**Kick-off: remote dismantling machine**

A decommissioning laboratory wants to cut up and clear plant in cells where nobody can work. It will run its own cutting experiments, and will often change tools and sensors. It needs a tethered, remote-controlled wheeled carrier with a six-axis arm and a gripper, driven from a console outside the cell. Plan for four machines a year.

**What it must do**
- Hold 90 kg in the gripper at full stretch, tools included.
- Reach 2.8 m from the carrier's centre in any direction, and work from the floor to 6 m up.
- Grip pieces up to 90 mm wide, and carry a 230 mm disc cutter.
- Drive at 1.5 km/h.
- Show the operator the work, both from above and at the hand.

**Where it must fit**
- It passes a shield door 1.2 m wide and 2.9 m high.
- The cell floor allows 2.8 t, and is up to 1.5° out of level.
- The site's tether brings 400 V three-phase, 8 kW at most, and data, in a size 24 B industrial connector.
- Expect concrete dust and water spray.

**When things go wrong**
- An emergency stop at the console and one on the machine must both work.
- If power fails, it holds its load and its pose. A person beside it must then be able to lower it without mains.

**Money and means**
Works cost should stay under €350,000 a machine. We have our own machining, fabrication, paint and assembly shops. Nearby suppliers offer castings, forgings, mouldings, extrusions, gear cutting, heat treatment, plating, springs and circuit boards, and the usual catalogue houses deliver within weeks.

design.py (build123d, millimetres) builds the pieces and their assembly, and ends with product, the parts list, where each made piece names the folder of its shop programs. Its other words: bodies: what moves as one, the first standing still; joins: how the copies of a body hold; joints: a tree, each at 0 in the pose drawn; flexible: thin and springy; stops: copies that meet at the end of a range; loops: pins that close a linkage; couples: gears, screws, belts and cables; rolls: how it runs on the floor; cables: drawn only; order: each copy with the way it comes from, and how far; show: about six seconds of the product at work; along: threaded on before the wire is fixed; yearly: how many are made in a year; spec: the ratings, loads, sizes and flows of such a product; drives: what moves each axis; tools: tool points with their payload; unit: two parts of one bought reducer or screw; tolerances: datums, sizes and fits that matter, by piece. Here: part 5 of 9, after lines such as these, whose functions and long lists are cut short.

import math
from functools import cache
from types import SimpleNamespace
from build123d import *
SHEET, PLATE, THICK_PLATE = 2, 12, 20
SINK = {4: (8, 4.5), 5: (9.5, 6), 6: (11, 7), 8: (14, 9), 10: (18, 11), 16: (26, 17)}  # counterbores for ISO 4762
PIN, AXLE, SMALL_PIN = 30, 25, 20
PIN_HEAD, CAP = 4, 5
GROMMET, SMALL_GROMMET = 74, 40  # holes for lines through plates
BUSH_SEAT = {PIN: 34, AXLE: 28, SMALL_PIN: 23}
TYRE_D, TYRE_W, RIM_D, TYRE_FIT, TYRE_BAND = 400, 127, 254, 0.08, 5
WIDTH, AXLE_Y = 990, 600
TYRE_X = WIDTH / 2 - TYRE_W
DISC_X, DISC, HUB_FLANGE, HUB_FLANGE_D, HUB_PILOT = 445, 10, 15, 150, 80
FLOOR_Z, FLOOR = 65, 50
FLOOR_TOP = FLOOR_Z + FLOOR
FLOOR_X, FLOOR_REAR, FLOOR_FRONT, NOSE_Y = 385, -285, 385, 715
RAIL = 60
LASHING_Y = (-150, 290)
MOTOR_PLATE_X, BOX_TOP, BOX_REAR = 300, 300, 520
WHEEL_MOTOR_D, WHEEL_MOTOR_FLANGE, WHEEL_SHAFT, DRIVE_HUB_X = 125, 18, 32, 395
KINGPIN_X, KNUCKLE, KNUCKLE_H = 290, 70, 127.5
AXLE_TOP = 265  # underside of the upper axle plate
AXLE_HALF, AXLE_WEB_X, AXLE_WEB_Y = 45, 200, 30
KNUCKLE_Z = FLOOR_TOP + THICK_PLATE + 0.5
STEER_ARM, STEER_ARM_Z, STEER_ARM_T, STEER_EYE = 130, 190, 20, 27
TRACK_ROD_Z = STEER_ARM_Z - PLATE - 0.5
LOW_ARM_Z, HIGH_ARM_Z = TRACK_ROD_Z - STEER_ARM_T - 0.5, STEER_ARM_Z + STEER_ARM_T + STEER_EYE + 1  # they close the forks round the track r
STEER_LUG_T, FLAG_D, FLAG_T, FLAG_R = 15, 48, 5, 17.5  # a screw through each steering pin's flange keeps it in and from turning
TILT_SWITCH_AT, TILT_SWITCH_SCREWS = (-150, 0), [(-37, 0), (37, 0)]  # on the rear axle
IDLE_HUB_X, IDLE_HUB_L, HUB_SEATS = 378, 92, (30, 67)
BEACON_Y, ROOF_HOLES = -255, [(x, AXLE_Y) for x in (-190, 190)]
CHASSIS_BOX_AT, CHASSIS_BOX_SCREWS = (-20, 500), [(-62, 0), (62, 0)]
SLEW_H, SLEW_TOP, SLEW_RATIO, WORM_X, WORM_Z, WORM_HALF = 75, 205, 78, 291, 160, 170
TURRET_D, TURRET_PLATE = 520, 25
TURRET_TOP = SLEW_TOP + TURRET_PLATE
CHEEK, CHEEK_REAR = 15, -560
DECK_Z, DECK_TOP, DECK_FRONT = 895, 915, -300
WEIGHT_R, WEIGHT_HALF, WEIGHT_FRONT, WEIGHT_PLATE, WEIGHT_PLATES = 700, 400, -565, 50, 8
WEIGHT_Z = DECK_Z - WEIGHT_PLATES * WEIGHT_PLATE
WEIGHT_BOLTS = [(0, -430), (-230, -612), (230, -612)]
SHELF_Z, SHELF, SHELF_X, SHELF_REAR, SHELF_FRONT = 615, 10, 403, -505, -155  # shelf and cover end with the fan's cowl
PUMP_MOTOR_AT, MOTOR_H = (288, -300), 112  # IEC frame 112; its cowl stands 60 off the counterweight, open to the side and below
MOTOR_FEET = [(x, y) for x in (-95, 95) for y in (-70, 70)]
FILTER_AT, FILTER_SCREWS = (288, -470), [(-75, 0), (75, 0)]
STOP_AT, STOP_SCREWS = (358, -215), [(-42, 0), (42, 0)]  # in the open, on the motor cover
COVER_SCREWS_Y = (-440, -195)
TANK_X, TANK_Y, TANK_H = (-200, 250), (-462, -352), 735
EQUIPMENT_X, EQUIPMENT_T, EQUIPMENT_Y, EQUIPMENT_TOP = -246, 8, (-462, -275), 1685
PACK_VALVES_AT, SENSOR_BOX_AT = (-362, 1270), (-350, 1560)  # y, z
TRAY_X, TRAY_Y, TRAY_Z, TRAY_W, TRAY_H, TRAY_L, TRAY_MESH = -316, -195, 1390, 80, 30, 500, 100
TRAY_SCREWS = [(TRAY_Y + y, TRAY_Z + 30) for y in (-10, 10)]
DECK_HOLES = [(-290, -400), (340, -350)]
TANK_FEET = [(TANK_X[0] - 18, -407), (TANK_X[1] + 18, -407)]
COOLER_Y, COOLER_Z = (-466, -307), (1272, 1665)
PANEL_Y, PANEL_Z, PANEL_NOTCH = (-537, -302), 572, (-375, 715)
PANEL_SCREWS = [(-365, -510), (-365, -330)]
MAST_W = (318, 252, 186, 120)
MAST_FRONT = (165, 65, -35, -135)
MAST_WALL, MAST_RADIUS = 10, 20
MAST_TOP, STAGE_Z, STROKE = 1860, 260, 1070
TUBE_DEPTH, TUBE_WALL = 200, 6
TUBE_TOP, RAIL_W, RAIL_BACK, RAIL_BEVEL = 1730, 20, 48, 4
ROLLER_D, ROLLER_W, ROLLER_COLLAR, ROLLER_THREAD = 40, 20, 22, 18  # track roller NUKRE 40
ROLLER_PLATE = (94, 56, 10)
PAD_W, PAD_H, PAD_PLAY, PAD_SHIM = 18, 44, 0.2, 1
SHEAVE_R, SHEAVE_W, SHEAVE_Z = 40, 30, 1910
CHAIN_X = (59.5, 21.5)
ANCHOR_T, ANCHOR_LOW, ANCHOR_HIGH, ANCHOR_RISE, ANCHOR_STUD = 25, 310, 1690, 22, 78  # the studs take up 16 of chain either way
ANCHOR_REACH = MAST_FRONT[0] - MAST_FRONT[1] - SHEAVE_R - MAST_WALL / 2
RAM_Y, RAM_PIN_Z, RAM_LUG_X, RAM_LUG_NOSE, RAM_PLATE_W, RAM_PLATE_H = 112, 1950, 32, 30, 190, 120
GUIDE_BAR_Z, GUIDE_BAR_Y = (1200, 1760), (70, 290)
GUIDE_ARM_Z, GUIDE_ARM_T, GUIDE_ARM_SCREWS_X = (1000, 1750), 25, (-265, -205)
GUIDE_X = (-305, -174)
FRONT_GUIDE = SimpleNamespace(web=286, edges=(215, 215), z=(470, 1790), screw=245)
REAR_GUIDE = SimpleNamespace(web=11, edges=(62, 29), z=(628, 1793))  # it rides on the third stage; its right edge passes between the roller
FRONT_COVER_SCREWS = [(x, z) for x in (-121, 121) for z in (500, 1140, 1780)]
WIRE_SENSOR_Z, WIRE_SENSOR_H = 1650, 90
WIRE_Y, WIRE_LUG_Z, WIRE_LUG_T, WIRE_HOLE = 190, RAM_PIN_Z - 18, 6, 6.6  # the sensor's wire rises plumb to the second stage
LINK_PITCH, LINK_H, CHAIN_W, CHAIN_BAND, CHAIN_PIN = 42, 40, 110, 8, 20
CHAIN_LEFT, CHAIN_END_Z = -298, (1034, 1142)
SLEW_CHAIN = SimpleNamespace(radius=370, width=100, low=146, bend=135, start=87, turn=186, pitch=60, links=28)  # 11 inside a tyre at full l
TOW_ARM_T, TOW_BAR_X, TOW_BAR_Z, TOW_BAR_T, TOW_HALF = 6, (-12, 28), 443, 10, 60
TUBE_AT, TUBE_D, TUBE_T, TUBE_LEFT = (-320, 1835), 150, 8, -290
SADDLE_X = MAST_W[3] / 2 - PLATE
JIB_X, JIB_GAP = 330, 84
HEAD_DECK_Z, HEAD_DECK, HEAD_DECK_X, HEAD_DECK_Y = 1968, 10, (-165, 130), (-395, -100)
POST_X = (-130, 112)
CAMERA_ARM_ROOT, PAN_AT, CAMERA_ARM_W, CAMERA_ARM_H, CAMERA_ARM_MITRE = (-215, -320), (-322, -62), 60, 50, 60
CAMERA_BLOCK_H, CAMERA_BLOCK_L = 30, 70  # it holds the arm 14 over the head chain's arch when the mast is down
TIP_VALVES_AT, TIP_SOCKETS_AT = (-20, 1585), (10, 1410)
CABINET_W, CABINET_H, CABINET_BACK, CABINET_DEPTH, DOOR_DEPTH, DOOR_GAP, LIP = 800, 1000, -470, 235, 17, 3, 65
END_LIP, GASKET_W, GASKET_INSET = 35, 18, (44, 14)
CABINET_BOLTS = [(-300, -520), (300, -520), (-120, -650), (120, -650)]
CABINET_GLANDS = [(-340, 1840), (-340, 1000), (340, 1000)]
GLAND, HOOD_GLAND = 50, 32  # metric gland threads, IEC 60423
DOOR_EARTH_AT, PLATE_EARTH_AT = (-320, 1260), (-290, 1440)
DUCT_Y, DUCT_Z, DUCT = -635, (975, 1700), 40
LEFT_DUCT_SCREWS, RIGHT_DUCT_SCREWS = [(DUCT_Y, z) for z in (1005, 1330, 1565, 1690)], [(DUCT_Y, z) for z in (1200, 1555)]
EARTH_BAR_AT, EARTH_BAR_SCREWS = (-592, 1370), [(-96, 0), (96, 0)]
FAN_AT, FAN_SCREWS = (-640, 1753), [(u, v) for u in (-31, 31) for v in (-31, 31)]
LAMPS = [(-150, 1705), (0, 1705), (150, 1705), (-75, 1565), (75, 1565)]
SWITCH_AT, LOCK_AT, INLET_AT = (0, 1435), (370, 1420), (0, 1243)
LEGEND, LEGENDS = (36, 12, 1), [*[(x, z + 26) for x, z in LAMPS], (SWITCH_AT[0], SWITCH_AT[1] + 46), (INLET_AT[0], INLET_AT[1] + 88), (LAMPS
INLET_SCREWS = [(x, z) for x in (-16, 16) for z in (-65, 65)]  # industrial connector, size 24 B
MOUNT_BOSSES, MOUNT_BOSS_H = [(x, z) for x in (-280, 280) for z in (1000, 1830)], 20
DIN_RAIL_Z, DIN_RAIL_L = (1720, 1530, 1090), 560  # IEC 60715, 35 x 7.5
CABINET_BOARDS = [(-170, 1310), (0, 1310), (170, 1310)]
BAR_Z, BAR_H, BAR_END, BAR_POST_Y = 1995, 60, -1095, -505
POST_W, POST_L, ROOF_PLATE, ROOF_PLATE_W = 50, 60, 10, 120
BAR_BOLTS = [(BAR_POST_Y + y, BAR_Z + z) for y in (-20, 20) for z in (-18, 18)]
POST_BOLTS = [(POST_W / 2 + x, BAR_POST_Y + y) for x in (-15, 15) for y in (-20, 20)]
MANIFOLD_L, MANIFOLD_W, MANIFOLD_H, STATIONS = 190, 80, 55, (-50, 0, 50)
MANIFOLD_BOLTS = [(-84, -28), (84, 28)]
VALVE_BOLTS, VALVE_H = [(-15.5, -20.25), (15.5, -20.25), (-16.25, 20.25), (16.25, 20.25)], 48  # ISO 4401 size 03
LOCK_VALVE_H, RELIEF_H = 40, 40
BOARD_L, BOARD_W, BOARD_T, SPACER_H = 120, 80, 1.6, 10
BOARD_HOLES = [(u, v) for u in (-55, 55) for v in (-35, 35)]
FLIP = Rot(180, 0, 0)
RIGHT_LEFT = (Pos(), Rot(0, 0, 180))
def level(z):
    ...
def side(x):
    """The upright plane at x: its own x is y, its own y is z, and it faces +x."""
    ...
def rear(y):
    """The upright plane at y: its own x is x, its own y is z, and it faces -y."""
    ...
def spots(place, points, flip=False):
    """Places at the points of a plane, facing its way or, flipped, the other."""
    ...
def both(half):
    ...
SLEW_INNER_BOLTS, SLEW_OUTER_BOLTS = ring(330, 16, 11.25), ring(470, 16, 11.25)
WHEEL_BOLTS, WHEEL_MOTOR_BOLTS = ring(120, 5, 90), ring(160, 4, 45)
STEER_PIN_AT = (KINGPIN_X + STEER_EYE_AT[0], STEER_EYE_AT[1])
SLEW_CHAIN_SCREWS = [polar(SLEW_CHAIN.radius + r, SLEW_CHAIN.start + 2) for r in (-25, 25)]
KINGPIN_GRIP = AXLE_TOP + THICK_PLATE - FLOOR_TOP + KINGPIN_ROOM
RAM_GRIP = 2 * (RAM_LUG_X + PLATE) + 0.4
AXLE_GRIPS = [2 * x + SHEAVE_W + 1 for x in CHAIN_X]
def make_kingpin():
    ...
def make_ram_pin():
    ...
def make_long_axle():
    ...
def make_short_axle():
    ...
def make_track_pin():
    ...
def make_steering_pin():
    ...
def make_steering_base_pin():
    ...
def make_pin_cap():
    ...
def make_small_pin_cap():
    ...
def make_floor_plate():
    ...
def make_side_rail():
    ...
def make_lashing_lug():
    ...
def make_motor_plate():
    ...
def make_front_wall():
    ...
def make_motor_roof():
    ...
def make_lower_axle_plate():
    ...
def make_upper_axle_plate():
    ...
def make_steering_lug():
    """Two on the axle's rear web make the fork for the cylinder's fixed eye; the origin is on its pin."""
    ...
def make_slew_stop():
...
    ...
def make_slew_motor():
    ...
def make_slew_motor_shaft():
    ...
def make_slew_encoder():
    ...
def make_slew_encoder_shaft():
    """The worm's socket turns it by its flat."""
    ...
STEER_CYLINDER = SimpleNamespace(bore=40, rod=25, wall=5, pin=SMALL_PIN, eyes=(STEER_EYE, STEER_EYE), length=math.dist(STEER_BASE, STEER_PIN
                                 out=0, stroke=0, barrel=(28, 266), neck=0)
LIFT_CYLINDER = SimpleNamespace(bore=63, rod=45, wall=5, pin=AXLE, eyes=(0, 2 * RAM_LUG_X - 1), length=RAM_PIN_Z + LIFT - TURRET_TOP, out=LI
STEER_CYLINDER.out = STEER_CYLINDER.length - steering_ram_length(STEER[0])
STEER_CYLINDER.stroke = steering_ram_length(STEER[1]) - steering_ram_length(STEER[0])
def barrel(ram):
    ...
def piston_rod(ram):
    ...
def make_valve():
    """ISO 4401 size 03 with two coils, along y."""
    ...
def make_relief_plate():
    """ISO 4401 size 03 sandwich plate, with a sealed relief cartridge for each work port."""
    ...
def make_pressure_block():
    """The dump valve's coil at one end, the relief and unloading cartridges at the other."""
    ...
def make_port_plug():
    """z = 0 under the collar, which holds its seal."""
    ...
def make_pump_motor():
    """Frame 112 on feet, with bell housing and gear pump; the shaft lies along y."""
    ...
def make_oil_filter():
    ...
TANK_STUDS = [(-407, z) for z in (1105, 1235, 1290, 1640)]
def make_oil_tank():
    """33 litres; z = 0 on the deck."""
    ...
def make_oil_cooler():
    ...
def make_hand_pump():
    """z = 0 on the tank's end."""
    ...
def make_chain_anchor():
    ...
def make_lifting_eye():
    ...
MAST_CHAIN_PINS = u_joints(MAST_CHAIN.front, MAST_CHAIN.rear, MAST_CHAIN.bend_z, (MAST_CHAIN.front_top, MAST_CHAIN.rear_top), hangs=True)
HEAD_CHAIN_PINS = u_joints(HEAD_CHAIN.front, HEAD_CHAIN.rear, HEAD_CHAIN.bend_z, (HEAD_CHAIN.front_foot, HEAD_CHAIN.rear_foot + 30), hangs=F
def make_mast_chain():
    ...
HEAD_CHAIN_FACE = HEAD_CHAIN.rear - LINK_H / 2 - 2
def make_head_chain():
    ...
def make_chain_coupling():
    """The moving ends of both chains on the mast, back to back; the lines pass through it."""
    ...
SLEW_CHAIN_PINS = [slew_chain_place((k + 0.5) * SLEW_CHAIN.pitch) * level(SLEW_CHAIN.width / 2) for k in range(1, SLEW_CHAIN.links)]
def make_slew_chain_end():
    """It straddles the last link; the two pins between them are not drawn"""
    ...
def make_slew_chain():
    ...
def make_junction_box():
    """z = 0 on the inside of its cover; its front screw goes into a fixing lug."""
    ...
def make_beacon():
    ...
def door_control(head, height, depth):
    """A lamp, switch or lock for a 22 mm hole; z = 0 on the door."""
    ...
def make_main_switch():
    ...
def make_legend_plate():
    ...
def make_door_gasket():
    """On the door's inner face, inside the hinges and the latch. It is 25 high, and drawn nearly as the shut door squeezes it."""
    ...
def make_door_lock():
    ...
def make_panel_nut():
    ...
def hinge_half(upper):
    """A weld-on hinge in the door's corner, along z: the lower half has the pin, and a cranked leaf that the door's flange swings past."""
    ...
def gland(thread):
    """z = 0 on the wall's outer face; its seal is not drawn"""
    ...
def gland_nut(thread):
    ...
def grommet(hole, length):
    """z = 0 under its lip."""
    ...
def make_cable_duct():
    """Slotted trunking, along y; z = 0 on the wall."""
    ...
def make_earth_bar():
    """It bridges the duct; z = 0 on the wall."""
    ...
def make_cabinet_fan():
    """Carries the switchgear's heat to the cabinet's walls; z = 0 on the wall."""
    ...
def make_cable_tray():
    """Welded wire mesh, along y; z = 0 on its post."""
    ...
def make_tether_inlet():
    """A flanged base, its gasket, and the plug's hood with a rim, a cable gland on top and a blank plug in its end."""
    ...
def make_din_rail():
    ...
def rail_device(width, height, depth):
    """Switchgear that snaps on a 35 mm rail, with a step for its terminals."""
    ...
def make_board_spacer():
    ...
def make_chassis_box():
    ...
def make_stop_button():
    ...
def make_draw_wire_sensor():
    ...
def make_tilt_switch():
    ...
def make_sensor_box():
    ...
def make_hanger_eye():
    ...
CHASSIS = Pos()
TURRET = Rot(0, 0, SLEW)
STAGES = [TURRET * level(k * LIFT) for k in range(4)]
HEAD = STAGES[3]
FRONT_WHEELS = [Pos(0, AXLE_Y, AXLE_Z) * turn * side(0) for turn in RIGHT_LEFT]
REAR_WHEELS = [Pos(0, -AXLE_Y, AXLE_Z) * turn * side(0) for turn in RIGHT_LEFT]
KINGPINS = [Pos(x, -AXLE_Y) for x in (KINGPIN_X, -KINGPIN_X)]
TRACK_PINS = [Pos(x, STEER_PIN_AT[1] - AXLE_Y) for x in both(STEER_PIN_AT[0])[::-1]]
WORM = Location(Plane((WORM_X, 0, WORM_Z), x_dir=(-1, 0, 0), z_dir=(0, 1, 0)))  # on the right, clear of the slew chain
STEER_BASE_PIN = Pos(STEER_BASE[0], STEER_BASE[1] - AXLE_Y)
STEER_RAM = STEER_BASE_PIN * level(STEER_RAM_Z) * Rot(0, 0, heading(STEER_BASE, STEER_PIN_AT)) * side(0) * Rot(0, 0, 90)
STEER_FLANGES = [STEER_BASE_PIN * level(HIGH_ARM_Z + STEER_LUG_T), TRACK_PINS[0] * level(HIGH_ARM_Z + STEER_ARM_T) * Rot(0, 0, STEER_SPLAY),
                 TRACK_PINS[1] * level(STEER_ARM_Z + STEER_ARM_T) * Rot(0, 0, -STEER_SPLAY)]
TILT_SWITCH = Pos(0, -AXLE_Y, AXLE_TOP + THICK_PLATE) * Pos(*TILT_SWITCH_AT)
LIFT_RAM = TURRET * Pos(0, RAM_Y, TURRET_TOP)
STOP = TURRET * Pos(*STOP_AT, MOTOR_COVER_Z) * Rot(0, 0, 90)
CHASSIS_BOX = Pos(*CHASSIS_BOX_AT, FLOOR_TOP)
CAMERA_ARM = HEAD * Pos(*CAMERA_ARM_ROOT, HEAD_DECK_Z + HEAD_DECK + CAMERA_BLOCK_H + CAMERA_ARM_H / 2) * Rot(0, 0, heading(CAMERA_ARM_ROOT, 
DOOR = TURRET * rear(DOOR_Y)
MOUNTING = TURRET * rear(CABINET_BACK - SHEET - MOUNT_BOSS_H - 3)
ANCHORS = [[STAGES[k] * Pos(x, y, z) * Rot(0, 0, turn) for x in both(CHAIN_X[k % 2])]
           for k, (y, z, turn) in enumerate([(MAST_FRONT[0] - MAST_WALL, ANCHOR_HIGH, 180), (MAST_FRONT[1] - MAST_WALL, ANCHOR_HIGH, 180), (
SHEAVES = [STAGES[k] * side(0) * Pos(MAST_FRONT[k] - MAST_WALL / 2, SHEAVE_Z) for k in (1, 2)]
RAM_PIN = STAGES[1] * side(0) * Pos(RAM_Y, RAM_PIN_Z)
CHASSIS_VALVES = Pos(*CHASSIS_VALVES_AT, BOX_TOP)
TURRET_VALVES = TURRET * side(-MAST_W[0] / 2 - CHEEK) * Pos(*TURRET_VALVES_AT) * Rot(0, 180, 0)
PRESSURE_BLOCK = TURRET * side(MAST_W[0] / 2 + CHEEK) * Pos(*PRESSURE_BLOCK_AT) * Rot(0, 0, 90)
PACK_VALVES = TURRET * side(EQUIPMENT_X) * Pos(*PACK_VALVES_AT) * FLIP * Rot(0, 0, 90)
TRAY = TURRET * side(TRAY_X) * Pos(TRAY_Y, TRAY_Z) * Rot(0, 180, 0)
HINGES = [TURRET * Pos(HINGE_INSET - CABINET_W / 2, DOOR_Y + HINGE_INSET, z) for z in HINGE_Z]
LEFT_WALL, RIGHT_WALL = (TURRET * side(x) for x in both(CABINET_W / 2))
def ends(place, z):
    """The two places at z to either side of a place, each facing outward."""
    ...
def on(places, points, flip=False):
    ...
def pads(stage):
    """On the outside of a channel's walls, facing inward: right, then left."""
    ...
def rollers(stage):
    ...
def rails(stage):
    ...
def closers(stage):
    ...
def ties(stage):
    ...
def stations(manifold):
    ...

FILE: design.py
TIP_COILS = [((140, 985, 1655), (x + 45, y - 38, z + 10), (x + 8, y - 25, z), (x, y, z))
             for x, y in zip((TIP_VALVES_AT[0] + u for u in STATIONS), (960 - LOCK_VALVE_H, 960, 960)) for z in (TIP_VALVES_AT[1] + v for v in both(62))]
TIP_SOCKETS = [((190, 985, 1570), (x + 50, 915, z + 20), (x + 8, 932, z), (x, 963, z)) for x in (TIP_SOCKETS_AT[0] + u for u in (-20, 20, 60)) for z in (TIP_SOCKETS_AT[1] + v for v in both(21))]


if __name__ == "__main__":
    assembly = Compound(children=[
        # chassis
        level(FLOOR_Z) * make_floor_plate(),  # Floor plate-1
        *[at * make_side_rail() for at in spots(level(FLOOR_Z), [(x, 0) for x in both(FLOOR_X + RAIL / 2)])],  # Side rail
        *[at * make_lashing_lug() for at in [side(x - PLATE / 2) * Pos(y, FLOOR_Z + RAIL) for x in both(FLOOR_X + RAIL - 14) for y in LASHING_Y]],  # Lashing lug
        *[at * make_motor_plate() for at in [side(MOTOR_PLATE_X), side(-WHEEL_MOTOR_FACE)]],  # Motor plate
        rear(NOSE_Y) * make_front_wall(),  # Front wall-1
        level(BOX_TOP - PLATE) * make_motor_roof(),  # Motor roof-1
        Pos(0, -AXLE_Y, FLOOR_TOP) * make_lower_axle_plate(),  # Lower axle plate-1
        *[at * make_axle_web() for at in [rear(-AXLE_Y + y + PLATE / 2) for y in both(AXLE_WEB_Y)]],  # Axle web
        *[at * make_steering_lug() for at in [STEER_BASE_PIN * level(z) for z in (STEER_ARM_Z + STEER_ARM_T - STEER_LUG_T, HIGH_ARM_Z)]],  # Steering lug
        level(FLOOR_TOP) * make_slew_stop(),  # Slew stop-1
        Pos(0, -AXLE_Y, AXLE_TOP) * make_upper_axle_plate(),  # Upper axle plate-1
        # steering
        KINGPINS[0] * RIGHT_LEFT[0] * level(KNUCKLE_Z) * make_knuckle(),  # Knuckle-1
        REAR_WHEELS[0] * level(KINGPIN_X + KNUCKLE / 2) * make_spindle(),  # Spindle-1
        *[at * make_steering_arm() for at in [KINGPINS[0] * level(z) for z in (LOW_ARM_Z, STEER_ARM_Z, HIGH_ARM_Z)]],  # Steering arm
        *[at * sleeve(30, 34, 30) for at in ends(KINGPINS[0] * level(KNUCKLE_Z + KNUCKLE_H / 2), KNUCKLE_H / 2 - 30)],  # Bush
        KINGPINS[0] * level(KNUCKLE_Z + KNUCKLE_H) * sleeve(PIN + 0.4, 60, 2),  # Thrust washer-1
        KINGPINS[0] * level(AXLE_TOP + THICK_PLATE) * FLIP * make_kingpin(),  # Kingpin-1
        KINGPINS[0] * level(AXLE_TOP + THICK_PLATE) * FLIP * level(KINGPIN_GRIP) * make_pin_cap(),  # Pin cap-1
        KINGPINS[0] * level(AXLE_TOP + THICK_PLATE) * FLIP * level(KINGPIN_GRIP + CAP) * screw(8, 20),  # Screw M8x20-1
        KINGPINS[1] * RIGHT_LEFT[1] * level(KNUCKLE_Z) * make_knuckle(),  # Knuckle-2
        REAR_WHEELS[1] * level(KINGPIN_X + KNUCKLE / 2) * make_spindle(),  # Spindle-2
        *[at * make_steering_arm() for at in [KINGPINS[1] * level(z + STEER_ARM_T) * Rot(0, 180, 0) for z in (LOW_ARM_Z, STEER_ARM_Z)]],  # Steering arm
        *[at * sleeve(30, 34, 30) for at in ends(KINGPINS[1] * level(KNUCKLE_Z + KNUCKLE_H / 2), KNUCKLE_H / 2 - 30)],  # Bush
        KINGPINS[1] * level(KNUCKLE_Z + KNUCKLE_H) * sleeve(PIN + 0.4, 60, 2),  # Thrust washer-2
        KINGPINS[1] * level(AXLE_TOP + THICK_PLATE) * FLIP * make_kingpin(),  # Kingpin-2
        KINGPINS[1] * level(AXLE_TOP + THICK_PLATE) * FLIP * level(KINGPIN_GRIP) * make_pin_cap(),  # Pin cap-2
        KINGPINS[1] * level(AXLE_TOP + THICK_PLATE) * FLIP * level(KINGPIN_GRIP + CAP) * screw(8, 20),  # Screw M8x20-2
        STEER_RAM * barrel(STEER_CYLINDER),  # Steering barrel-1
        STEER_RAM * piston_rod(STEER_CYLINDER),  # Steering rod-1
        Pos(0, STEER_PIN_AT[1] - AXLE_Y, TRACK_ROD_Z) * make_track_rod(),  # Track rod-1
        *[at * level(TRACK_ROD_Z) * sleeve(SMALL_PIN, BUSH_SEAT[SMALL_PIN], PLATE) for at in TRACK_PINS],  # Track rod bush
        STEER_FLANGES[0] * make_steering_base_pin(),  # Steering base pin-1
        STEER_FLANGES[1] * make_steering_pin(),  # Steering pin-1
        STEER_FLANGES[2] * make_track_pin(),  # Track pin-1
        *[at * Pos(0, FLAG_R, FLAG_T) * screw(6, 16) for at in STEER_FLANGES],  # Screw M6x16
        TILT_SWITCH * make_tilt_switch(),  # Tilt switch-1
        *[at * screw(5, 12) for at in spots(TILT_SWITCH * level(3), TILT_SWITCH_SCREWS)],  # Screw M5x12
        # rear wheels
        REAR_WHEELS[0] * level(IDLE_HUB_X) * make_idle_hub(),  # Idle hub-1
        REAR_WHEELS[0] * level(IDLE_HUB_X + HUB_SEATS[0]) * FLIP * bearing_cup("32008"),  # Large bearing cup-1
        REAR_WHEELS[0] * level(IDLE_HUB_X + HUB_SEATS[0]) * FLIP * bearing_cone("32008"),  # Large bearing cone-1
        REAR_WHEELS[0] * level(IDLE_HUB_X + 8) * FLIP * lip_seal(50, 72, 8),  # Large grease seal-1
        REAR_WHEELS[0] * level(IDLE_HUB_X + HUB_SEATS[1]) * bearing_cup("32005"),  # Small bearing cup-1
        REAR_WHEELS[0] * level(IDLE_HUB_X + HUB_SEATS[1]) * bearing_cone("32005"),  # Small bearing cone-1
        REAR_WHEELS[0] * level(IDLE_HUB_X + HUB_SEATS[1] + 15) * sleeve(21, 37, 3),  # Washer M20-1
        REAR_WHEELS[0] * level(IDLE_HUB_X + HUB_SEATS[1] + 18) * lock_nut(20),  # Lock nut M20-1
        REAR_WHEELS[0] * level(IDLE_HUB_X + IDLE_HUB_L) * make_grease_cap(),  # Grease cap-1
        REAR_WHEELS[0] * level(TYRE_X) * make_wheel_rim(),  # Wheel rim-1
        REAR_WHEELS[0] * level(DISC_X) * make_wheel_disc(),  # Wheel disc-1
        REAR_WHEELS[0] * level(TYRE_X + 6) * sleeve(RIM_D, RIM_D + 2 * TYRE_BAND, TYRE_W - 12),  # Tyre band-1
        REAR_WHEELS[0] * level(TYRE_X) * make_tyre(),  # Tyre-1
        *[at * bolt(12, 25) for at in spots(REAR_WHEELS[0] * level(DISC_X + DISC), WHEEL_BOLTS)],  # Bolt M12x25
        REAR_WHEELS[1] * level(IDLE_HUB_X) * make_idle_hub(),  # Idle hub-2
        REAR_WHEELS[1] * level(IDLE_HUB_X + HUB_SEATS[0]) * FLIP * bearing_cup("32008"),  # Large bearing cup-2
        REAR_WHEELS[1] * level(IDLE_HUB_X + HUB_SEATS[0]) * FLIP * bearing_cone("32008"),  # Large bearing cone-2
        REAR_WHEELS[1] * level(IDLE_HUB_X + 8) * FLIP * lip_seal(50, 72, 8),  # Large grease seal-2
        REAR_WHEELS[1] * level(IDLE_HUB_X + HUB_SEATS[1]) * bearing_cup("32005"),  # Small bearing cup-2
        REAR_WHEELS[1] * level(IDLE_HUB_X + HUB_SEATS[1]) * bearing_cone("32005"),  # Small bearing cone-2
        REAR_WHEELS[1] * level(IDLE_HUB_X + HUB_SEATS[1] + 15) * sleeve(21, 37, 3),  # Washer M20-2
        REAR_WHEELS[1] * level(IDLE_HUB_X + HUB_SEATS[1] + 18) * lock_nut(20),  # Lock nut M20-2
        REAR_WHEELS[1] * level(IDLE_HUB_X + IDLE_HUB_L) * make_grease_cap(),  # Grease cap-2
        REAR_WHEELS[1] * level(TYRE_X) * make_wheel_rim(),  # Wheel rim-2
        REAR_WHEELS[1] * level(DISC_X) * make_wheel_disc(),  # Wheel disc-2
        REAR_WHEELS[1] * level(TYRE_X + 6) * sleeve(RIM_D, RIM_D + 2 * TYRE_BAND, TYRE_W - 12),  # Tyre band-2
        REAR_WHEELS[1] * level(TYRE_X) * make_tyre(),  # Tyre-2
        *[at * bolt(12, 25) for at in spots(REAR_WHEELS[1] * level(DISC_X + DISC), WHEEL_BOLTS)],  # Bolt M12x25
        # front wheels
        FRONT_WHEELS[0] * level(WHEEL_MOTOR_FACE) * make_wheel_motor(),  # Wheel motor-1
        FRONT_WHEELS[0] * level(WHEEL_MOTOR_FACE) * make_wheel_motor_shaft(),  # Wheel motor shaft-1
        *[at * screw(12, 35) for at in spots(FRONT_WHEELS[0] * level(WHEEL_MOTOR_FACE + WHEEL_MOTOR_FLANGE), WHEEL_MOTOR_BOLTS)],  # Screw M12x35
        FRONT_WHEELS[0] * level(DRIVE_HUB_X) * make_drive_hub(),  # Drive hub-1
        FRONT_WHEELS[0] * level(DISC_X + DISC) * sleeve(21, 37, 3),  # Washer M20-3
        FRONT_WHEELS[0] * level(DISC_X + DISC + 3) * lock_nut(20),  # Lock nut M20-3
        FRONT_WHEELS[0] * level(TYRE_X) * make_wheel_rim(),  # Wheel rim-3
        FRONT_WHEELS[0] * level(DISC_X) * make_wheel_disc(),  # Wheel disc-3
        FRONT_WHEELS[0] * level(TYRE_X + 6) * sleeve(RIM_D, RIM_D + 2 * TYRE_BAND, TYRE_W - 12),  # Tyre band-3
        FRONT_WHEELS[0] * level(TYRE_X) * make_tyre(),  # Tyre-3
        *[at * bolt(12, 25) for at in spots(FRONT_WHEELS[0] * level(DISC_X + DISC), WHEEL_BOLTS)],  # Bolt M12x25
        FRONT_WHEELS[1] * level(WHEEL_MOTOR_FACE) * make_wheel_motor(),  # Wheel motor-2
        FRONT_WHEELS[1] * level(WHEEL_MOTOR_FACE) * make_wheel_motor_shaft(),  # Wheel motor shaft-2
        *[at * screw(12, 35) for at in spots(FRONT_WHEELS[1] * level(WHEEL_MOTOR_FACE + WHEEL_MOTOR_FLANGE), WHEEL_MOTOR_BOLTS)],  # Screw M12x35
        FRONT_WHEELS[1] * level(DRIVE_HUB_X) * make_drive_hub(),  # Drive hub-2
        FRONT_WHEELS[1] * level(DISC_X + DISC) * sleeve(21, 37, 3),  # Washer M20-4
        FRONT_WHEELS[1] * level(DISC_X + DISC + 3) * lock_nut(20),  # Lock nut M20-4
        FRONT_WHEELS[1] * level(TYRE_X) * make_wheel_rim(),  # Wheel rim-4
        FRONT_WHEELS[1] * level(DISC_X) * make_wheel_disc(),  # Wheel disc-4
        FRONT_WHEELS[1] * level(TYRE_X + 6) * sleeve(RIM_D, RIM_D + 2 * TYRE_BAND, TYRE_W - 12),  # Tyre band-4
        FRONT_WHEELS[1] * level(TYRE_X) * make_tyre(),  # Tyre-4
        *[at * bolt(12, 25) for at in spots(FRONT_WHEELS[1] * level(DISC_X + DISC), WHEEL_BOLTS)],  # Bolt M12x25
        # slew drive and chassis fittings
        level(FLOOR_TOP) * make_slew_housing(),  # Slew housing-1
        TURRET * level(FLOOR_TOP) * make_slew_ring(),  # Slew ring-1
        WORM * make_slew_worm(),  # Slew worm-1
        WORM * level(WORM_HALF) * make_slew_motor(),  # Slew motor-1
        WORM * level(WORM_HALF) * make_slew_motor_shaft(),  # Slew motor shaft-1
        *[at * screw(10, 25) for at in spots(WORM * level(WORM_HALF + 14), WORM_BOLTS)],  # Screw M10x25
        WORM * FLIP * level(WORM_HALF) * make_slew_encoder(),  # Slew encoder-1
        WORM * FLIP * level(WORM_HALF) * make_slew_encoder_shaft(),  # Slew encoder shaft-1
        *[at * screw(5, 16) for at in spots(WORM * FLIP * level(WORM_HALF + 4), WORM_BOLTS)],  # Screw M5x16
        *[at * screw(16, 90) for at in spots(level(FLOOR_TOP + SLEW_H - SINK[16][1]), SLEW_INNER_BOLTS)],  # Screw M16x90
        CHASSIS_VALVES * make_manifold(),  # Manifold-1
        *[at * make_port_plug() for at in [CHASSIS_VALVES * PORTS[name] for name in ("P1", "P3", "T1", "T3")]],  # Port plug
        *[at * screw(8, 55) for at in spots(CHASSIS_VALVES * level(MANIFOLD_H - SINK[8][1]), MANIFOLD_BOLTS)],  # Screw M8x55
        *[at * make_valve() for at in stations(CHASSIS_VALVES)],  # Valve
        *[at * screw(5, 50) for at in on(stations(CHASSIS_VALVES * level(VALVE_H - SINK[5][1])), VALVE_BOLTS)],  # Screw M5x50
        *[at * grommet(GROMMET, THICK_PLATE) for at in spots(level(BOX_TOP), ROOF_HOLES)],  # Large grommet
        Pos(FLOOR_X + RAIL / 2, BEACON_Y, FLOOR_Z + RAIL) * make_beacon(),  # Beacon-1
        CHASSIS_BOX * make_chassis_box(),  # Chassis box-1
        *[at * screw(5, 12) for at in spots(CHASSIS_BOX * level(3), CHASSIS_BOX_SCREWS)],  # Screw M5x12
        CHASSIS * make_slew_chain(),  # Slew chain-1
        *[at * dowel(CHAIN_PIN, CHAIN_BAND - 1) for at in [pin * level(2 - CHAIN_BAND) for pin in SLEW_CHAIN_PINS]],  # Chain pin
        *[at * screw(6, 35) for at in spots(level(SLEW_CHAIN.low - 12), SLEW_CHAIN_SCREWS)],  # Screw M6x35
        # turret and fixed mast
        TURRET * level(SLEW_TOP) * make_turret_plate(),  # Turret plate-1
        TURRET * level(TURRET_TOP) * make_slew_dog(),  # Slew dog-1
        TURRET * make_fixed_mast(),  # Fixed mast-1
        *[at * make_fixed_closer() for at in closers(0)],  # Fixed closer
        *[at * make_anchor_lug() for at in ANCHORS[0]],  # Anchor lug
        TURRET * side(MAST_W[0] / 2) * make_right_cheek(),  # Right cheek-1
        TURRET * side(-MAST_W[0] / 2 - CHEEK) * make_left_cheek(),  # Left cheek-1
        TURRET * level(SHELF_Z) * make_motor_shelf(),  # Motor shelf-1
        TURRET * level(DECK_Z) * make_deck(),  # Deck-1
        TURRET * side(EQUIPMENT_X) * make_equipment_plate(),  # Equipment plate-1
        TURRET * side(TRAY_X) * make_tray_post(),  # Tray post-1
        *[at * make_guide_bar() for at in spots(TURRET * side(GUIDE_X[1]), [(0, z) for z in GUIDE_BAR_Z])],  # Guide bar
        TURRET * level(SLEW_CHAIN.low + 2 * SLEW_CHAIN.bend + LINK_H / 2 + 2) * make_tow_arm(),  # Tow arm-1
        TURRET * level(TOW_BAR_Z) * make_tow_bar(),  # Tow bar-1
        TURRET * make_slew_chain_end(),  # Slew chain end-1
        *[at * screw(6, 25) for at in spots(TURRET * level(TOW_BAR_Z + TOW_BAR_T), TOW_SCREWS)],  # Screw M6x25
        *[at * level(PAD_SHIM) * make_guide_pad() for at in pads(0)],  # Guide pad
        *[at * make_pad_shim() for at in pads(0)],  # Pad shim
        *[at * FLIP * make_roller_plate() for at in pads(0)],  # Roller plate
        *[at * make_roller_stud() for at in rollers(0)],  # Roller stud
        *[at * make_guide_roller() for at in rollers(0)],  # Guide roller
        *[at * FLIP * level(MAST_WALL + ROLLER_PLATE[2]) * plain_nut(ROLLER_THREAD, 27, 9) for at in rollers(0)],  # Roller nut
        ties(0)[0] * make_long_tie(),  # Long tie-1
        *[STAGES[0] * at * sunk_screw(8, 25) for at in tie_sinks(0)],  # Sunk screw M8x25
        *[at * make_chain_anchor() for at in [lug * Pos(0, ANCHOR_REACH, ANCHOR_T + ANCHOR_RISE) for lug in ANCHORS[0]]],  # Chain anchor
        *[at * plain_nut(12, 18, 6) for at in [lug * Pos(0, ANCHOR_REACH, ANCHOR_T) for lug in ANCHORS[0]]],  # Thin nut M12
        *[at * lock_nut(12) for at in on(ANCHORS[0], [(0, ANCHOR_REACH)], flip=True)],  # Lock nut M12
        LIFT_RAM * barrel(LIFT_CYLINDER),  # Lift barrel-1
        LIFT_RAM * piston_rod(LIFT_CYLINDER),  # Lift rod-1
        LIFT_RAM * level(-TURRET_PLATE) * FLIP * lock_nut(20),  # Lock nut M20-5
        *[at * screw(16, 55) for at in spots(TURRET * level(TURRET_TOP), SLEW_OUTER_BOLTS[:6] + SLEW_OUTER_BOLTS[8:])],  # Screw M16x55
        *[at * screw(16, 55) for at in spots(TURRET * level(TURRET_TOP), SLEW_OUTER_BOLTS[6:8])],  # Screw M16x55
        # counterweight
        TURRET * level(DECK_Z - 1 * WEIGHT_PLATE) * make_weight_plate(),  # Weight plate-1
        TURRET * level(DECK_Z - 2 * WEIGHT_PLATE) * make_eye_weight_plate(),  # Eye weight plate-1
        TURRET * level(DECK_Z - 3 * WEIGHT_PLATE) * make_weight_plate(),  # Weight plate-2
        TURRET * level(DECK_Z - 4 * WEIGHT_PLATE) * make_notched_weight_plate(),  # Notched weight plate-1
        TURRET * level(DECK_Z - 5 * WEIGHT_PLATE) * make_weight_plate(),  # Weight plate-3
        TURRET * level(DECK_Z - 6 * WEIGHT_PLATE) * make_weight_plate(),  # Weight plate-4
        TURRET * level(DECK_Z - 7 * WEIGHT_PLATE) * make_weight_plate(),  # Weight plate-5
        TURRET * level(DECK_Z - 8 * WEIGHT_PLATE) * make_weight_plate(),  # Weight plate-6
        *[at * make_weight_stud() for at in spots(TURRET * level(DECK_TOP), WEIGHT_BOLTS)],  # Weight stud
        *[at * sleeve(21, 37, 3) for at in spots(TURRET * level(WEIGHT_Z), WEIGHT_BOLTS, flip=True)],  # Washer M20
        *[at * lock_nut(20) for at in spots(TURRET * level(WEIGHT_Z - 3), WEIGHT_BOLTS, flip=True)],  # Lock nut M20
        TURRET * level(DECK_Z - 2 * WEIGHT_PLATE) * LIFTING_EYE * make_lifting_eye(),  # Lifting eye-1
        # mast stages
        STAGES[1] * make_second_stage(),  # Second stage-1
        *[at * make_second_closer() for at in closers(1)],  # Second closer
        *[at * make_guide_rail() for at in rails(1)],  # Guide rail
        *[at * make_anchor_lug() for at in ANCHORS[1]],  # Anchor lug

        STAGES[1] * rear(MAST_FRONT[1] + THICK_PLATE) * make_ram_plate(),  # Ram plate-1
        *[at * make_ram_lug() for at in [STAGES[1] * side(x) * Pos(MAST_FRONT[1], 0) for x in (RAM_LUG_X, -RAM_LUG_X - PLATE)]],  # Ram lug
        STAGES[1] * level(WIRE_LUG_Z) * make_wire_lug(),  # Wire lug-1
        *[at * level(PAD_SHIM) * make_guide_pad() for at in pads(1)],  # Guide pad
        *[at * make_pad_shim() for at in pads(1)],  # Pad shim
        *[at * FLIP * make_roller_plate() for at in pads(1)],  # Roller plate
        *[at * make_roller_stud() for at in rollers(1)],  # Roller stud
        *[at * make_guide_roller() for at in rollers(1)],  # Guide roller
        *[at * FLIP * level(MAST_WALL + ROLLER_PLATE[2]) * plain_nut(ROLLER_THREAD, 27, 9) for at in rollers(1)],  # Roller nut
        *[at * make_middle_tie() for at in ties(1)],  # Middle tie
        *[STAGES[1] * at * sunk_screw(8, 25) for at in tie_sinks(1)],  # Sunk screw M8x25
        *[at * make_chain_anchor() for at in [lug * Pos(0, ANCHOR_REACH, ANCHOR_T + ANCHOR_RISE) for lug in ANCHORS[1]]],  # Chain anchor
        *[at * plain_nut(12, 18, 6) for at in [lug * Pos(0, ANCHOR_REACH, ANCHOR_T) for lug in ANCHORS[1]]],  # Thin nut M12
        *[at * lock_nut(12) for at in on(ANCHORS[1], [(0, ANCHOR_REACH)], flip=True)],  # Lock nut M12
        RAM_PIN * level(-RAM_GRIP / 2 + 0.2) * make_ram_pin(),  # Ram pin-1
        RAM_PIN * level(-RAM_GRIP / 2 + 0.2) * level(RAM_GRIP) * make_small_pin_cap(),  # Small pin cap-1
        RAM_PIN * level(-RAM_GRIP / 2 + 0.2) * level(RAM_GRIP + CAP) * screw(8, 20),  # Screw M8x20-3
        STAGES[2] * make_third_stage_right(),  # Third stage right-1
        STAGES[2] * make_third_stage_left(),  # Third stage left-1
        *[at * make_third_closer() for at in closers(2)],  # Third closer
        *[at * make_guide_rail() for at in rails(2)],  # Guide rail
        *[at * make_anchor_lug() for at in ANCHORS[2]],  # Anchor lug
        STAGES[2] * side(-PLATE / 2) * Pos(MAST_FRONT[2], 0) * make_sheave_lug(),  # Sheave lug-1
        *[at * make_guide_arm() for at in [STAGES[2] * level(z) for z in GUIDE_ARM_Z]],  # Guide arm
        STAGES[2] * make_rear_guide(),  # Rear guide-1
        *[at * button_screw(12) for at in spots(STAGES[2] * rear(REAR_GUIDE.web + SHEET), GUIDE_ARM_SCREWS, flip=True)],  # Button screw M5x12
        STAGES[2] * make_chain_coupling(),  # Chain coupling-1
        *[at * screw(6, 10) for at in spots(STAGES[2] * rear(REAR_GUIDE.web), CHAIN_END_SCREWS)],  # Screw M6x10
        *[at * level(PAD_SHIM) * make_guide_pad() for at in pads(2)],  # Guide pad
        *[at * make_pad_shim() for at in pads(2)],  # Pad shim
        *[at * FLIP * make_roller_plate() for at in pads(2)],  # Roller plate
        *[at * make_roller_stud() for at in rollers(2)],  # Roller stud
        *[at * make_guide_roller() for at in rollers(2)],  # Guide roller
        *[at * FLIP * level(MAST_WALL + ROLLER_PLATE[2]) * plain_nut(ROLLER_THREAD, 27, 9) for at in rollers(2)],  # Roller nut
        *[at * make_short_tie() for at in ties(2)],  # Short tie
        *[STAGES[2] * at * sunk_screw(8, 25) for at in tie_sinks(2)],  # Sunk screw M8x25
        *[at * make_chain_anchor() for at in [lug * Pos(0, ANCHOR_REACH, ANCHOR_T + ANCHOR_RISE) for lug in ANCHORS[2]]],  # Chain anchor
        *[at * plain_nut(12, 18, 6) for at in [lug * Pos(0, ANCHOR_REACH, ANCHOR_T) for lug in ANCHORS[2]]],  # Thin nut M12
        *[at * lock_nut(12) for at in on(ANCHORS[2], [(0, ANCHOR_REACH)], flip=True)],  # Lock nut M12
        # last stage and head
        HEAD * Pos(0, MAST_FRONT[3] - TUBE_DEPTH / 2, STAGE_Z) * make_last_stage(),  # Last stage-1
        HEAD * Pos(0, MAST_FRONT[3] - TUBE_DEPTH, STAGE_Z) * make_foot_closer(),  # Foot closer-1
        *[at * make_guide_rail() for at in rails(3)],  # Guide rail
        *[at * make_anchor_lug() for at in ANCHORS[3]],  # Anchor lug
        HEAD * level(TUBE_TOP) * make_stage_cap(),  # Stage cap-1
        *[at * make_head_saddle() for at in [HEAD * side(x) for x in (SADDLE_X, -SADDLE_X - PLATE)]],  # Head saddle
        HEAD * side(0) * Pos(*TUBE_AT) * make_head_tube(),  # Head tube-1
        HEAD * side(JIB_X - JIB_GAP / 2 - PLATE) * make_inner_head_plate(),  # Inner head plate-1
        HEAD * side(JIB_X + JIB_GAP / 2) * make_outer_head_plate(),  # Outer head plate-1
        HEAD * side(TUBE_LEFT - PLATE) * make_tube_end_plate(),  # Tube end plate-1
        HEAD * rear(HEAD_CHAIN_FACE) * make_chain_bracket(),  # Chain bracket-1
        *[at * make_deck_post() for at in [HEAD * side(x) for x in POST_X]],  # Deck post
        HEAD * rear(TUBE_AT[0] - TUBE_D / 2) * make_bulkhead_plate(),  # Bulkhead plate-1
        HEAD * level(HEAD_DECK_Z) * make_head_deck(),  # Head deck-1
        CAMERA_ARM * level(-CAMERA_ARM_H / 2 - CAMERA_BLOCK_H) * make_camera_block(),  # Camera block-1
        CAMERA_ARM * make_camera_arm(),  # Camera arm-1
        *[at * make_chain_anchor() for at in [lug * Pos(0, ANCHOR_REACH, ANCHOR_T + ANCHOR_RISE) for lug in ANCHORS[3]]],  # Chain anchor
        *[at * plain_nut(12, 18, 6) for at in [lug * Pos(0, ANCHOR_REACH, ANCHOR_T) for lug in ANCHORS[3]]],  # Thin nut M12
        *[at * lock_nut(12) for at in on(ANCHORS[3], [(0, ANCHOR_REACH)], flip=True)],  # Lock nut M12
        SHEAVES[0] * level(-CHAIN_X[0] - SHEAVE_W / 2) * make_sheave(),  # Sheave-1
        SHEAVES[0] * level(-CHAIN_X[0] - SHEAVE_W / 2) * level(2.5) * sleeve(25, 28, 25),  # Sheave bush-1
        SHEAVES[0] * level(CHAIN_X[0] - SHEAVE_W / 2) * make_sheave(),  # Sheave-2
        SHEAVES[0] * level(CHAIN_X[0] - SHEAVE_W / 2) * level(2.5) * sleeve(25, 28, 25),  # Sheave bush-2
        SHEAVES[0] * level(-AXLE_GRIPS[0] / 2) * make_long_axle(),  # Long axle-1
        SHEAVES[0] * level(-AXLE_GRIPS[0] / 2) * level(AXLE_GRIPS[0]) * make_small_pin_cap(),  # Small pin cap-2
        SHEAVES[0] * level(-AXLE_GRIPS[0] / 2) * level(AXLE_GRIPS[0] + CAP) * screw(8, 20),  # Screw M8x20-4
        SHEAVES[1] * level(-CHAIN_X[1] - SHEAVE_W / 2) * make_sheave(),  # Sheave-3
        SHEAVES[1] * level(-CHAIN_X[1] - SHEAVE_W / 2) * level(2.5) * sleeve(25, 28, 25),  # Sheave bush-3
        SHEAVES[1] * level(CHAIN_X[1] - SHEAVE_W / 2) * make_sheave(),  # Sheave-4
        SHEAVES[1] * level(CHAIN_X[1] - SHEAVE_W / 2) * level(2.5) * sleeve(25, 28, 25),  # Sheave bush-4
        SHEAVES[1] * level(-AXLE_GRIPS[1] / 2) * make_short_axle(),  # Short axle-1
        SHEAVES[1] * level(-AXLE_GRIPS[1] / 2) * level(AXLE_GRIPS[1]) * make_small_pin_cap(),  # Small pin cap-3
        SHEAVES[1] * level(-AXLE_GRIPS[1] / 2) * level(AXLE_GRIPS[1] + CAP) * screw(8, 20),  # Screw M8x20-5
        # power pack
        TURRET * Pos(*PUMP_MOTOR_AT, SHELF_Z + SHELF) * make_pump_motor(),  # Pump motor-1
        *[at * screw(10, 40) for at in spots(TURRET * Pos(*PUMP_MOTOR_AT, SHELF_Z), MOTOR_FEET, flip=True)],  # Screw M10x40
        *[at * lock_nut(10) for at in spots(TURRET * Pos(*PUMP_MOTOR_AT, SHELF_Z + SHELF + 14), MOTOR_FEET)],  # Lock nut M10
        TURRET * Pos(*FILTER_AT, SHELF_Z) * FLIP * make_oil_filter(),  # Oil filter-1
        *[at * screw(8, 20) for at in spots(TURRET * Pos(*FILTER_AT, SHELF_Z - 10), FILTER_SCREWS, flip=True)],  # Screw M8x20
        TURRET * rear(SHELF_FRONT) * make_motor_cover(),  # Motor cover-1
        *[at * screw(5, 12) for at in spots(TURRET * side(SHELF_X + SHEET), [(y, SHELF_Z + SHELF / 2) for y in COVER_SCREWS_Y])],  # Screw M5x12
        PRESSURE_BLOCK * make_pressure_block(),  # Pressure block-1
        *[at * screw(5, 50) for at in spots(PRESSURE_BLOCK * level(VALVE_H - SINK[5][1]), VALVE_BOLTS)],  # Screw M5x50
        TURRET_VALVES * make_manifold(),  # Manifold-2
        TURRET_VALVES * PORTS["P3"] * make_port_plug(),  # Port plug-5
        *[at * screw(8, 55) for at in spots(TURRET_VALVES * level(MANIFOLD_H - SINK[8][1]), MANIFOLD_BOLTS)],  # Screw M8x55
        stations(TURRET_VALVES)[0] * make_relief_plate(),  # Mast relief-1
        stations(TURRET_VALVES)[1] * make_relief_plate(),  # Slew relief-1
        stations(TURRET_VALVES)[2] * make_relief_plate(),  # Jib relief-1
        *[at * make_valve() for at in stations(TURRET_VALVES * level(RELIEF_H))],  # Pale valve
        *[at * screw(5, 90) for at in on(stations(TURRET_VALVES * level(RELIEF_H + VALVE_H - SINK[5][1])), VALVE_BOLTS)],  # Screw M5x90
        *[at * grommet(GROMMET, THICK_PLATE) for at in spots(TURRET * level(DECK_TOP), DECK_HOLES)],  # Large grommet
        PACK_VALVES * make_manifold(),  # Manifold-3
        *[at * make_port_plug() for at in [PACK_VALVES * PORTS[name] for name in ("P1", "P3", "T3", "A1", "B1", "B2", "B3")]],  # Port plug
        *[at * screw(8, 55) for at in spots(PACK_VALVES * level(MANIFOLD_H - SINK[8][1]), MANIFOLD_BOLTS)],  # Screw M8x55
        *[at * make_valve() for at in stations(PACK_VALVES)],  # Valve
        *[at * screw(5, 50) for at in on(stations(PACK_VALVES * level(VALVE_H - SINK[5][1])), VALVE_BOLTS)],  # Screw M5x50
        TURRET * side(EQUIPMENT_X) * Pos(*SENSOR_BOX_AT) * FLIP * Rot(0, 0, 90) * make_sensor_box(),  # Sensor box-1
        *[at * screw(5, 10) for at in spots(TURRET * side(EQUIPMENT_X - 3), SENSOR_BOX_SCREWS, flip=True)],  # Screw M5x10
        TRAY * make_cable_tray(),  # Cable tray-1
        *[at * screw(5, 10) for at in spots(TURRET * side(TRAY_X - 3), TRAY_SCREWS, flip=True)],  # Screw M5x10
        TURRET * rear(PANEL_Y[1]) * make_panel_cover(),  # Panel cover-1
        *[at * screw(6, 16) for at in spots(TURRET * level(DECK_Z - SHEET), PANEL_SCREWS, flip=True)],  # Screw M6x16
        TURRET * side(SHEET - WEIGHT_HALF) * Pos(*JUNCTION_AT) * make_junction_box(),  # Junction box-1
        *[at * screw(5, 12) for at in spots(TURRET * side(-WEIGHT_HALF), JUNCTION_SCREWS, flip=True)],  # Screw M5x12
        TURRET * level(DECK_TOP) * make_oil_tank(),  # Oil tank-1
        *[at * screw(10, 20) for at in spots(TURRET * level(DECK_TOP + 3), TANK_FEET)],  # Screw M10x20
        STOP * make_stop_button(),  # Stop button-1
        *[at * screw(5, 12) for at in spots(STOP * level(3), STOP_SCREWS)],  # Screw M5x12
        *[at * lock_nut(5) for at in spots(STOP * level(-SHEET), STOP_SCREWS, flip=True)],  # Lock nut M5
        TURRET * make_oil_cooler(),  # Oil cooler-1
        *[at * screw(6, 12) for at in spots(TURRET * side(TANK_X[1] + 4), TANK_STUDS[2:])],  # Screw M6x12
        TURRET * level(COOLER_Z[0]) * make_cooler_cover(),  # Cooler cover-1
        *[at * screw(5, 10) for at in spots(TURRET * rear(COOLER_Y[1] + SHEET), COOLER_SCREWS, flip=True)],  # Screw M5x10
        TURRET * side(TANK_X[1]) * Pos(TANK_STUDS[0][0], TANK_STUDS[0][1] + 65) * Rot(0, 0, 90) * make_hand_pump(),  # Hand pump-1
        *[at * screw(6, 16) for at in spots(TURRET * side(TANK_X[1] + 8), TANK_STUDS[:2])],  # Screw M6x16
        # mast fittings and chains
        TURRET * rear(MAST_FRONT[0]) * Pos(0, WIRE_SENSOR_Z) * FLIP * make_draw_wire_sensor(),  # Draw wire sensor-1
        *[at * screw(5, 8) for at in spots(TURRET * rear(MAST_FRONT[0] + 3), [(x, WIRE_SENSOR_Z) for x in both(45)], flip=True)],  # Screw M5x8
        TURRET * make_front_cover(),  # Front cover-1
        *[at * screw(5, 8) for at in spots(TURRET * rear(MAST_FRONT[0] + SHEET), FRONT_COVER_SCREWS, flip=True)],  # Screw M5x8
        TURRET * side(CHAIN_LEFT) * make_mast_chain(),  # Mast chain-1
        *[at * dowel(CHAIN_PIN, CHAIN_BAND - 1) for at in spots(TURRET * side(CHAIN_LEFT + CHAIN_BAND - 2), MAST_CHAIN_PINS, flip=True)],  # Chain pin
        TURRET * make_front_guide(),  # Front guide-1
        *[at * screw(6, 16) for at in spots(TURRET * side(GUIDE_X[1] - SHEET), [(FRONT_GUIDE.screw, z) for z in GUIDE_BAR_Z], flip=True)],  # Screw M6x16
        *[at * screw(6, 10) for at in spots(TURRET * rear(FRONT_GUIDE.web), MAST_CHAIN_SCREWS, flip=True)],  # Screw M6x10
        HEAD * side(CHAIN_LEFT) * make_head_chain(),  # Head chain-1
        *[at * dowel(CHAIN_PIN, CHAIN_BAND - 1) for at in spots(HEAD * side(CHAIN_LEFT + CHAIN_BAND - 2), HEAD_CHAIN_PINS, flip=True)],  # Chain pin
        *[at * screw(6, 25) for at in spots(HEAD * rear(HEAD_CHAIN_FACE - CHEEK), HEAD_CHAIN_SCREWS)],  # Screw M6x25
        # cabinet
        TURRET * level(DECK_TOP) * make_cabinet_floor(),  # Cabinet floor-1
        TURRET * make_cabinet_body(),  # Cabinet body-1
        *[at * make_mounting_boss() for at in spots(TURRET * rear(CABINET_BACK - SHEET), MOUNT_BOSSES)],  # Mounting boss
        TURRET * rear(CABINET_Y[0] + SHEET) * Pos(*LOCK_AT) * FLIP * make_mounting_boss(),  # Mounting boss-5
        TURRET * level(CABINET_TOP - SHEET) * make_cabinet_roof(),  # Cabinet roof-1
        *[at * hinge_half(False) for at in HINGES],  # Hinge pin half
        *[at * gland(GLAND) for at in spots(TURRET * rear(CABINET_BACK), CABINET_GLANDS, flip=True)],  # Large gland
        *[at * gland_nut(GLAND) for at in spots(TURRET * rear(CABINET_BACK - SHEET), CABINET_GLANDS[:2])],  # Large gland nut
        *[at * gland_nut(GLAND) for at in spots(TURRET * rear(CABINET_BACK - SHEET), CABINET_GLANDS[2:])],  # Large gland nut
        *[at * make_cable_duct() for at in [LEFT_WALL * Pos(DUCT_Y, 0, SHEET), RIGHT_WALL * Pos(DUCT_Y, 0, -SHEET) * Rot(0, 180, 0)]],  # Cable duct
        LEFT_WALL * Pos(*EARTH_BAR_AT, SHEET) * make_earth_bar(),  # Earth bar-1
        RIGHT_WALL * Pos(*FAN_AT, -SHEET) * FLIP * make_cabinet_fan(),  # Cabinet fan-1
        *[at * button_screw(12) for at in spots(LEFT_WALL, LEFT_WALL_SCREWS, flip=True) + spots(RIGHT_WALL, RIGHT_WALL_SCREWS)],  # Button screw M5x12
        *[at * lock_nut(5) for at in spots(LEFT_WALL * level(SHEET + 2), LEFT_WALL_SCREWS) + spots(RIGHT_WALL * level(-SHEET - 2), RIGHT_DUCT_SCREWS, flip=True)],  # Lock nut M5
        TURRET * level(CABINET_TOP - SHEET - ROOF_PLATE) * make_roof_plate(),  # Roof plate-1
        *[at * make_cabinet_lip() for at in spots(TURRET * rear(CABINET_Y[0] + SHEET), [(0, DECK_TOP + SHEET), (0, CABINET_TOP - SHEET - END_LIP)])],  # Cabinet lip
        TURRET * make_bar_post(),  # Bar post-1
        *[at * screw(8, 25) for at in spots(TURRET * level(CABINET_TOP - SHEET - ROOF_PLATE), POST_BOLTS, flip=True)],  # Screw M8x25
        *[at * screw(10, 20) for at in spots(TURRET * level(DECK_TOP + SHEET), CABINET_BOLTS)],  # Screw M10x20
        MOUNTING * level(-3) * make_mounting_plate(),  # Mounting plate-1
        *[at * make_din_rail() for at in spots(MOUNTING, [(0, z) for z in DIN_RAIL_Z])],  # DIN rail
        *[at * screw(5, 12) for at in spots(MOUNTING * level(1), DIN_RAIL_SCREWS) + spots(MOUNTING, [PLATE_EARTH_AT])],  # Screw M5x12
        *[at * lock_nut(5) for at in spots(MOUNTING * level(-3), DIN_RAIL_SCREWS + [PLATE_EARTH_AT], flip=True)],  # Lock nut M5
        MOUNTING * Pos(-215, DIN_RAIL_Z[0]) * rail_device(45, 90, 80),  # Motor breaker-1
        *[at * rail_device(45, 80, 90) for at in spots(MOUNTING, [(x, DIN_RAIL_Z[0]) for x in (-155, -100)])],  # Contactor
        *[at * rail_device(36, 84, 72) for at in spots(MOUNTING, [(x, DIN_RAIL_Z[0]) for x in (-30, 12)])],  # Circuit breaker
        MOUNTING * Pos(54, DIN_RAIL_Z[0]) * rail_device(36, 84, 72),  # Output breaker-1
        MOUNTING * Pos(180, DIN_RAIL_Z[0]) * rail_device(86, 124, 128),  # Power supply-1
        MOUNTING * Pos(-215, DIN_RAIL_Z[1]) * rail_device(45, 100, 115),  # Safety relay-1
        MOUNTING * Pos(-50, DIN_RAIL_Z[1]) * rail_device(190, 110, 90),  # Carrier controller-1
        MOUNTING * Pos(150, DIN_RAIL_Z[1]) * rail_device(70, 110, 105),  # Video link-1
        *[at * rail_device(200, 52, 46) for at in spots(MOUNTING, [(x, DIN_RAIL_Z[2]) for x in (-120, 120)])],  # Terminal row
        *[at * make_board_spacer() for at in on(spots(MOUNTING, CABINET_BOARDS), BOARD_HOLES)],  # Board spacer
        *[at * make_valve_driver_board() for at in spots(MOUNTING * level(SPACER_H), CABINET_BOARDS)],  # Valve driver board
        *[at * screw(3, 6) for at in on(spots(MOUNTING * level(SPACER_H + BOARD_T), CABINET_BOARDS), BOARD_HOLES)],  # Screw M3x6
        *[at * screw(8, 16) for at in spots(MOUNTING, MOUNT_BOSSES)],  # Screw M8x16
        DOOR * make_cabinet_door(),  # Cabinet door-1
        DOOR * make_door_gasket(),  # Door gasket-1
        *[at * hinge_half(True) for at in HINGES],  # Hinge socket half
        DOOR * Pos(*DOOR_EARTH_AT, -SHEET) * FLIP * make_mounting_boss(),  # Mounting boss-6
        DOOR * Pos(*DOOR_EARTH_AT, -SHEET - MOUNT_BOSS_H) * FLIP * screw(8, 16),  # Screw M8x16-5
        *[at * door_control(29, 20, 40) for at in spots(DOOR, LAMPS)],  # Lamp lens
        *[at * make_legend_plate() for at in spots(DOOR, LEGENDS)],  # Legend plate
        DOOR * Pos(*SWITCH_AT) * make_main_switch(),  # Main switch-1
        *[at * make_panel_nut() for at in spots(DOOR * level(-SHEET), LAMPS + [SWITCH_AT], flip=True)],  # Panel nut
        DOOR * Pos(*INLET_AT) * make_tether_inlet(),  # Tether inlet-1
        *[at * screw(4, 8) for at in spots(DOOR * Pos(*INLET_AT, -SHEET), INLET_SCREWS, flip=True)],  # Screw M4x8
        DOOR * Pos(*LOCK_AT) * make_door_lock(),  # Door lock-1
        TURRET * side(-PLATE) * make_tether_bar(),  # Tether bar-1
        *[at * screw(8, 25) for at in spots(TURRET * side(-PLATE), BAR_BOLTS, flip=True)],  # Screw M8x25
        TURRET * side(-PLATE) * Pos(BAR_END + 22, BAR_Z) * FLIP * make_hanger_eye(),  # Hanger eye-1
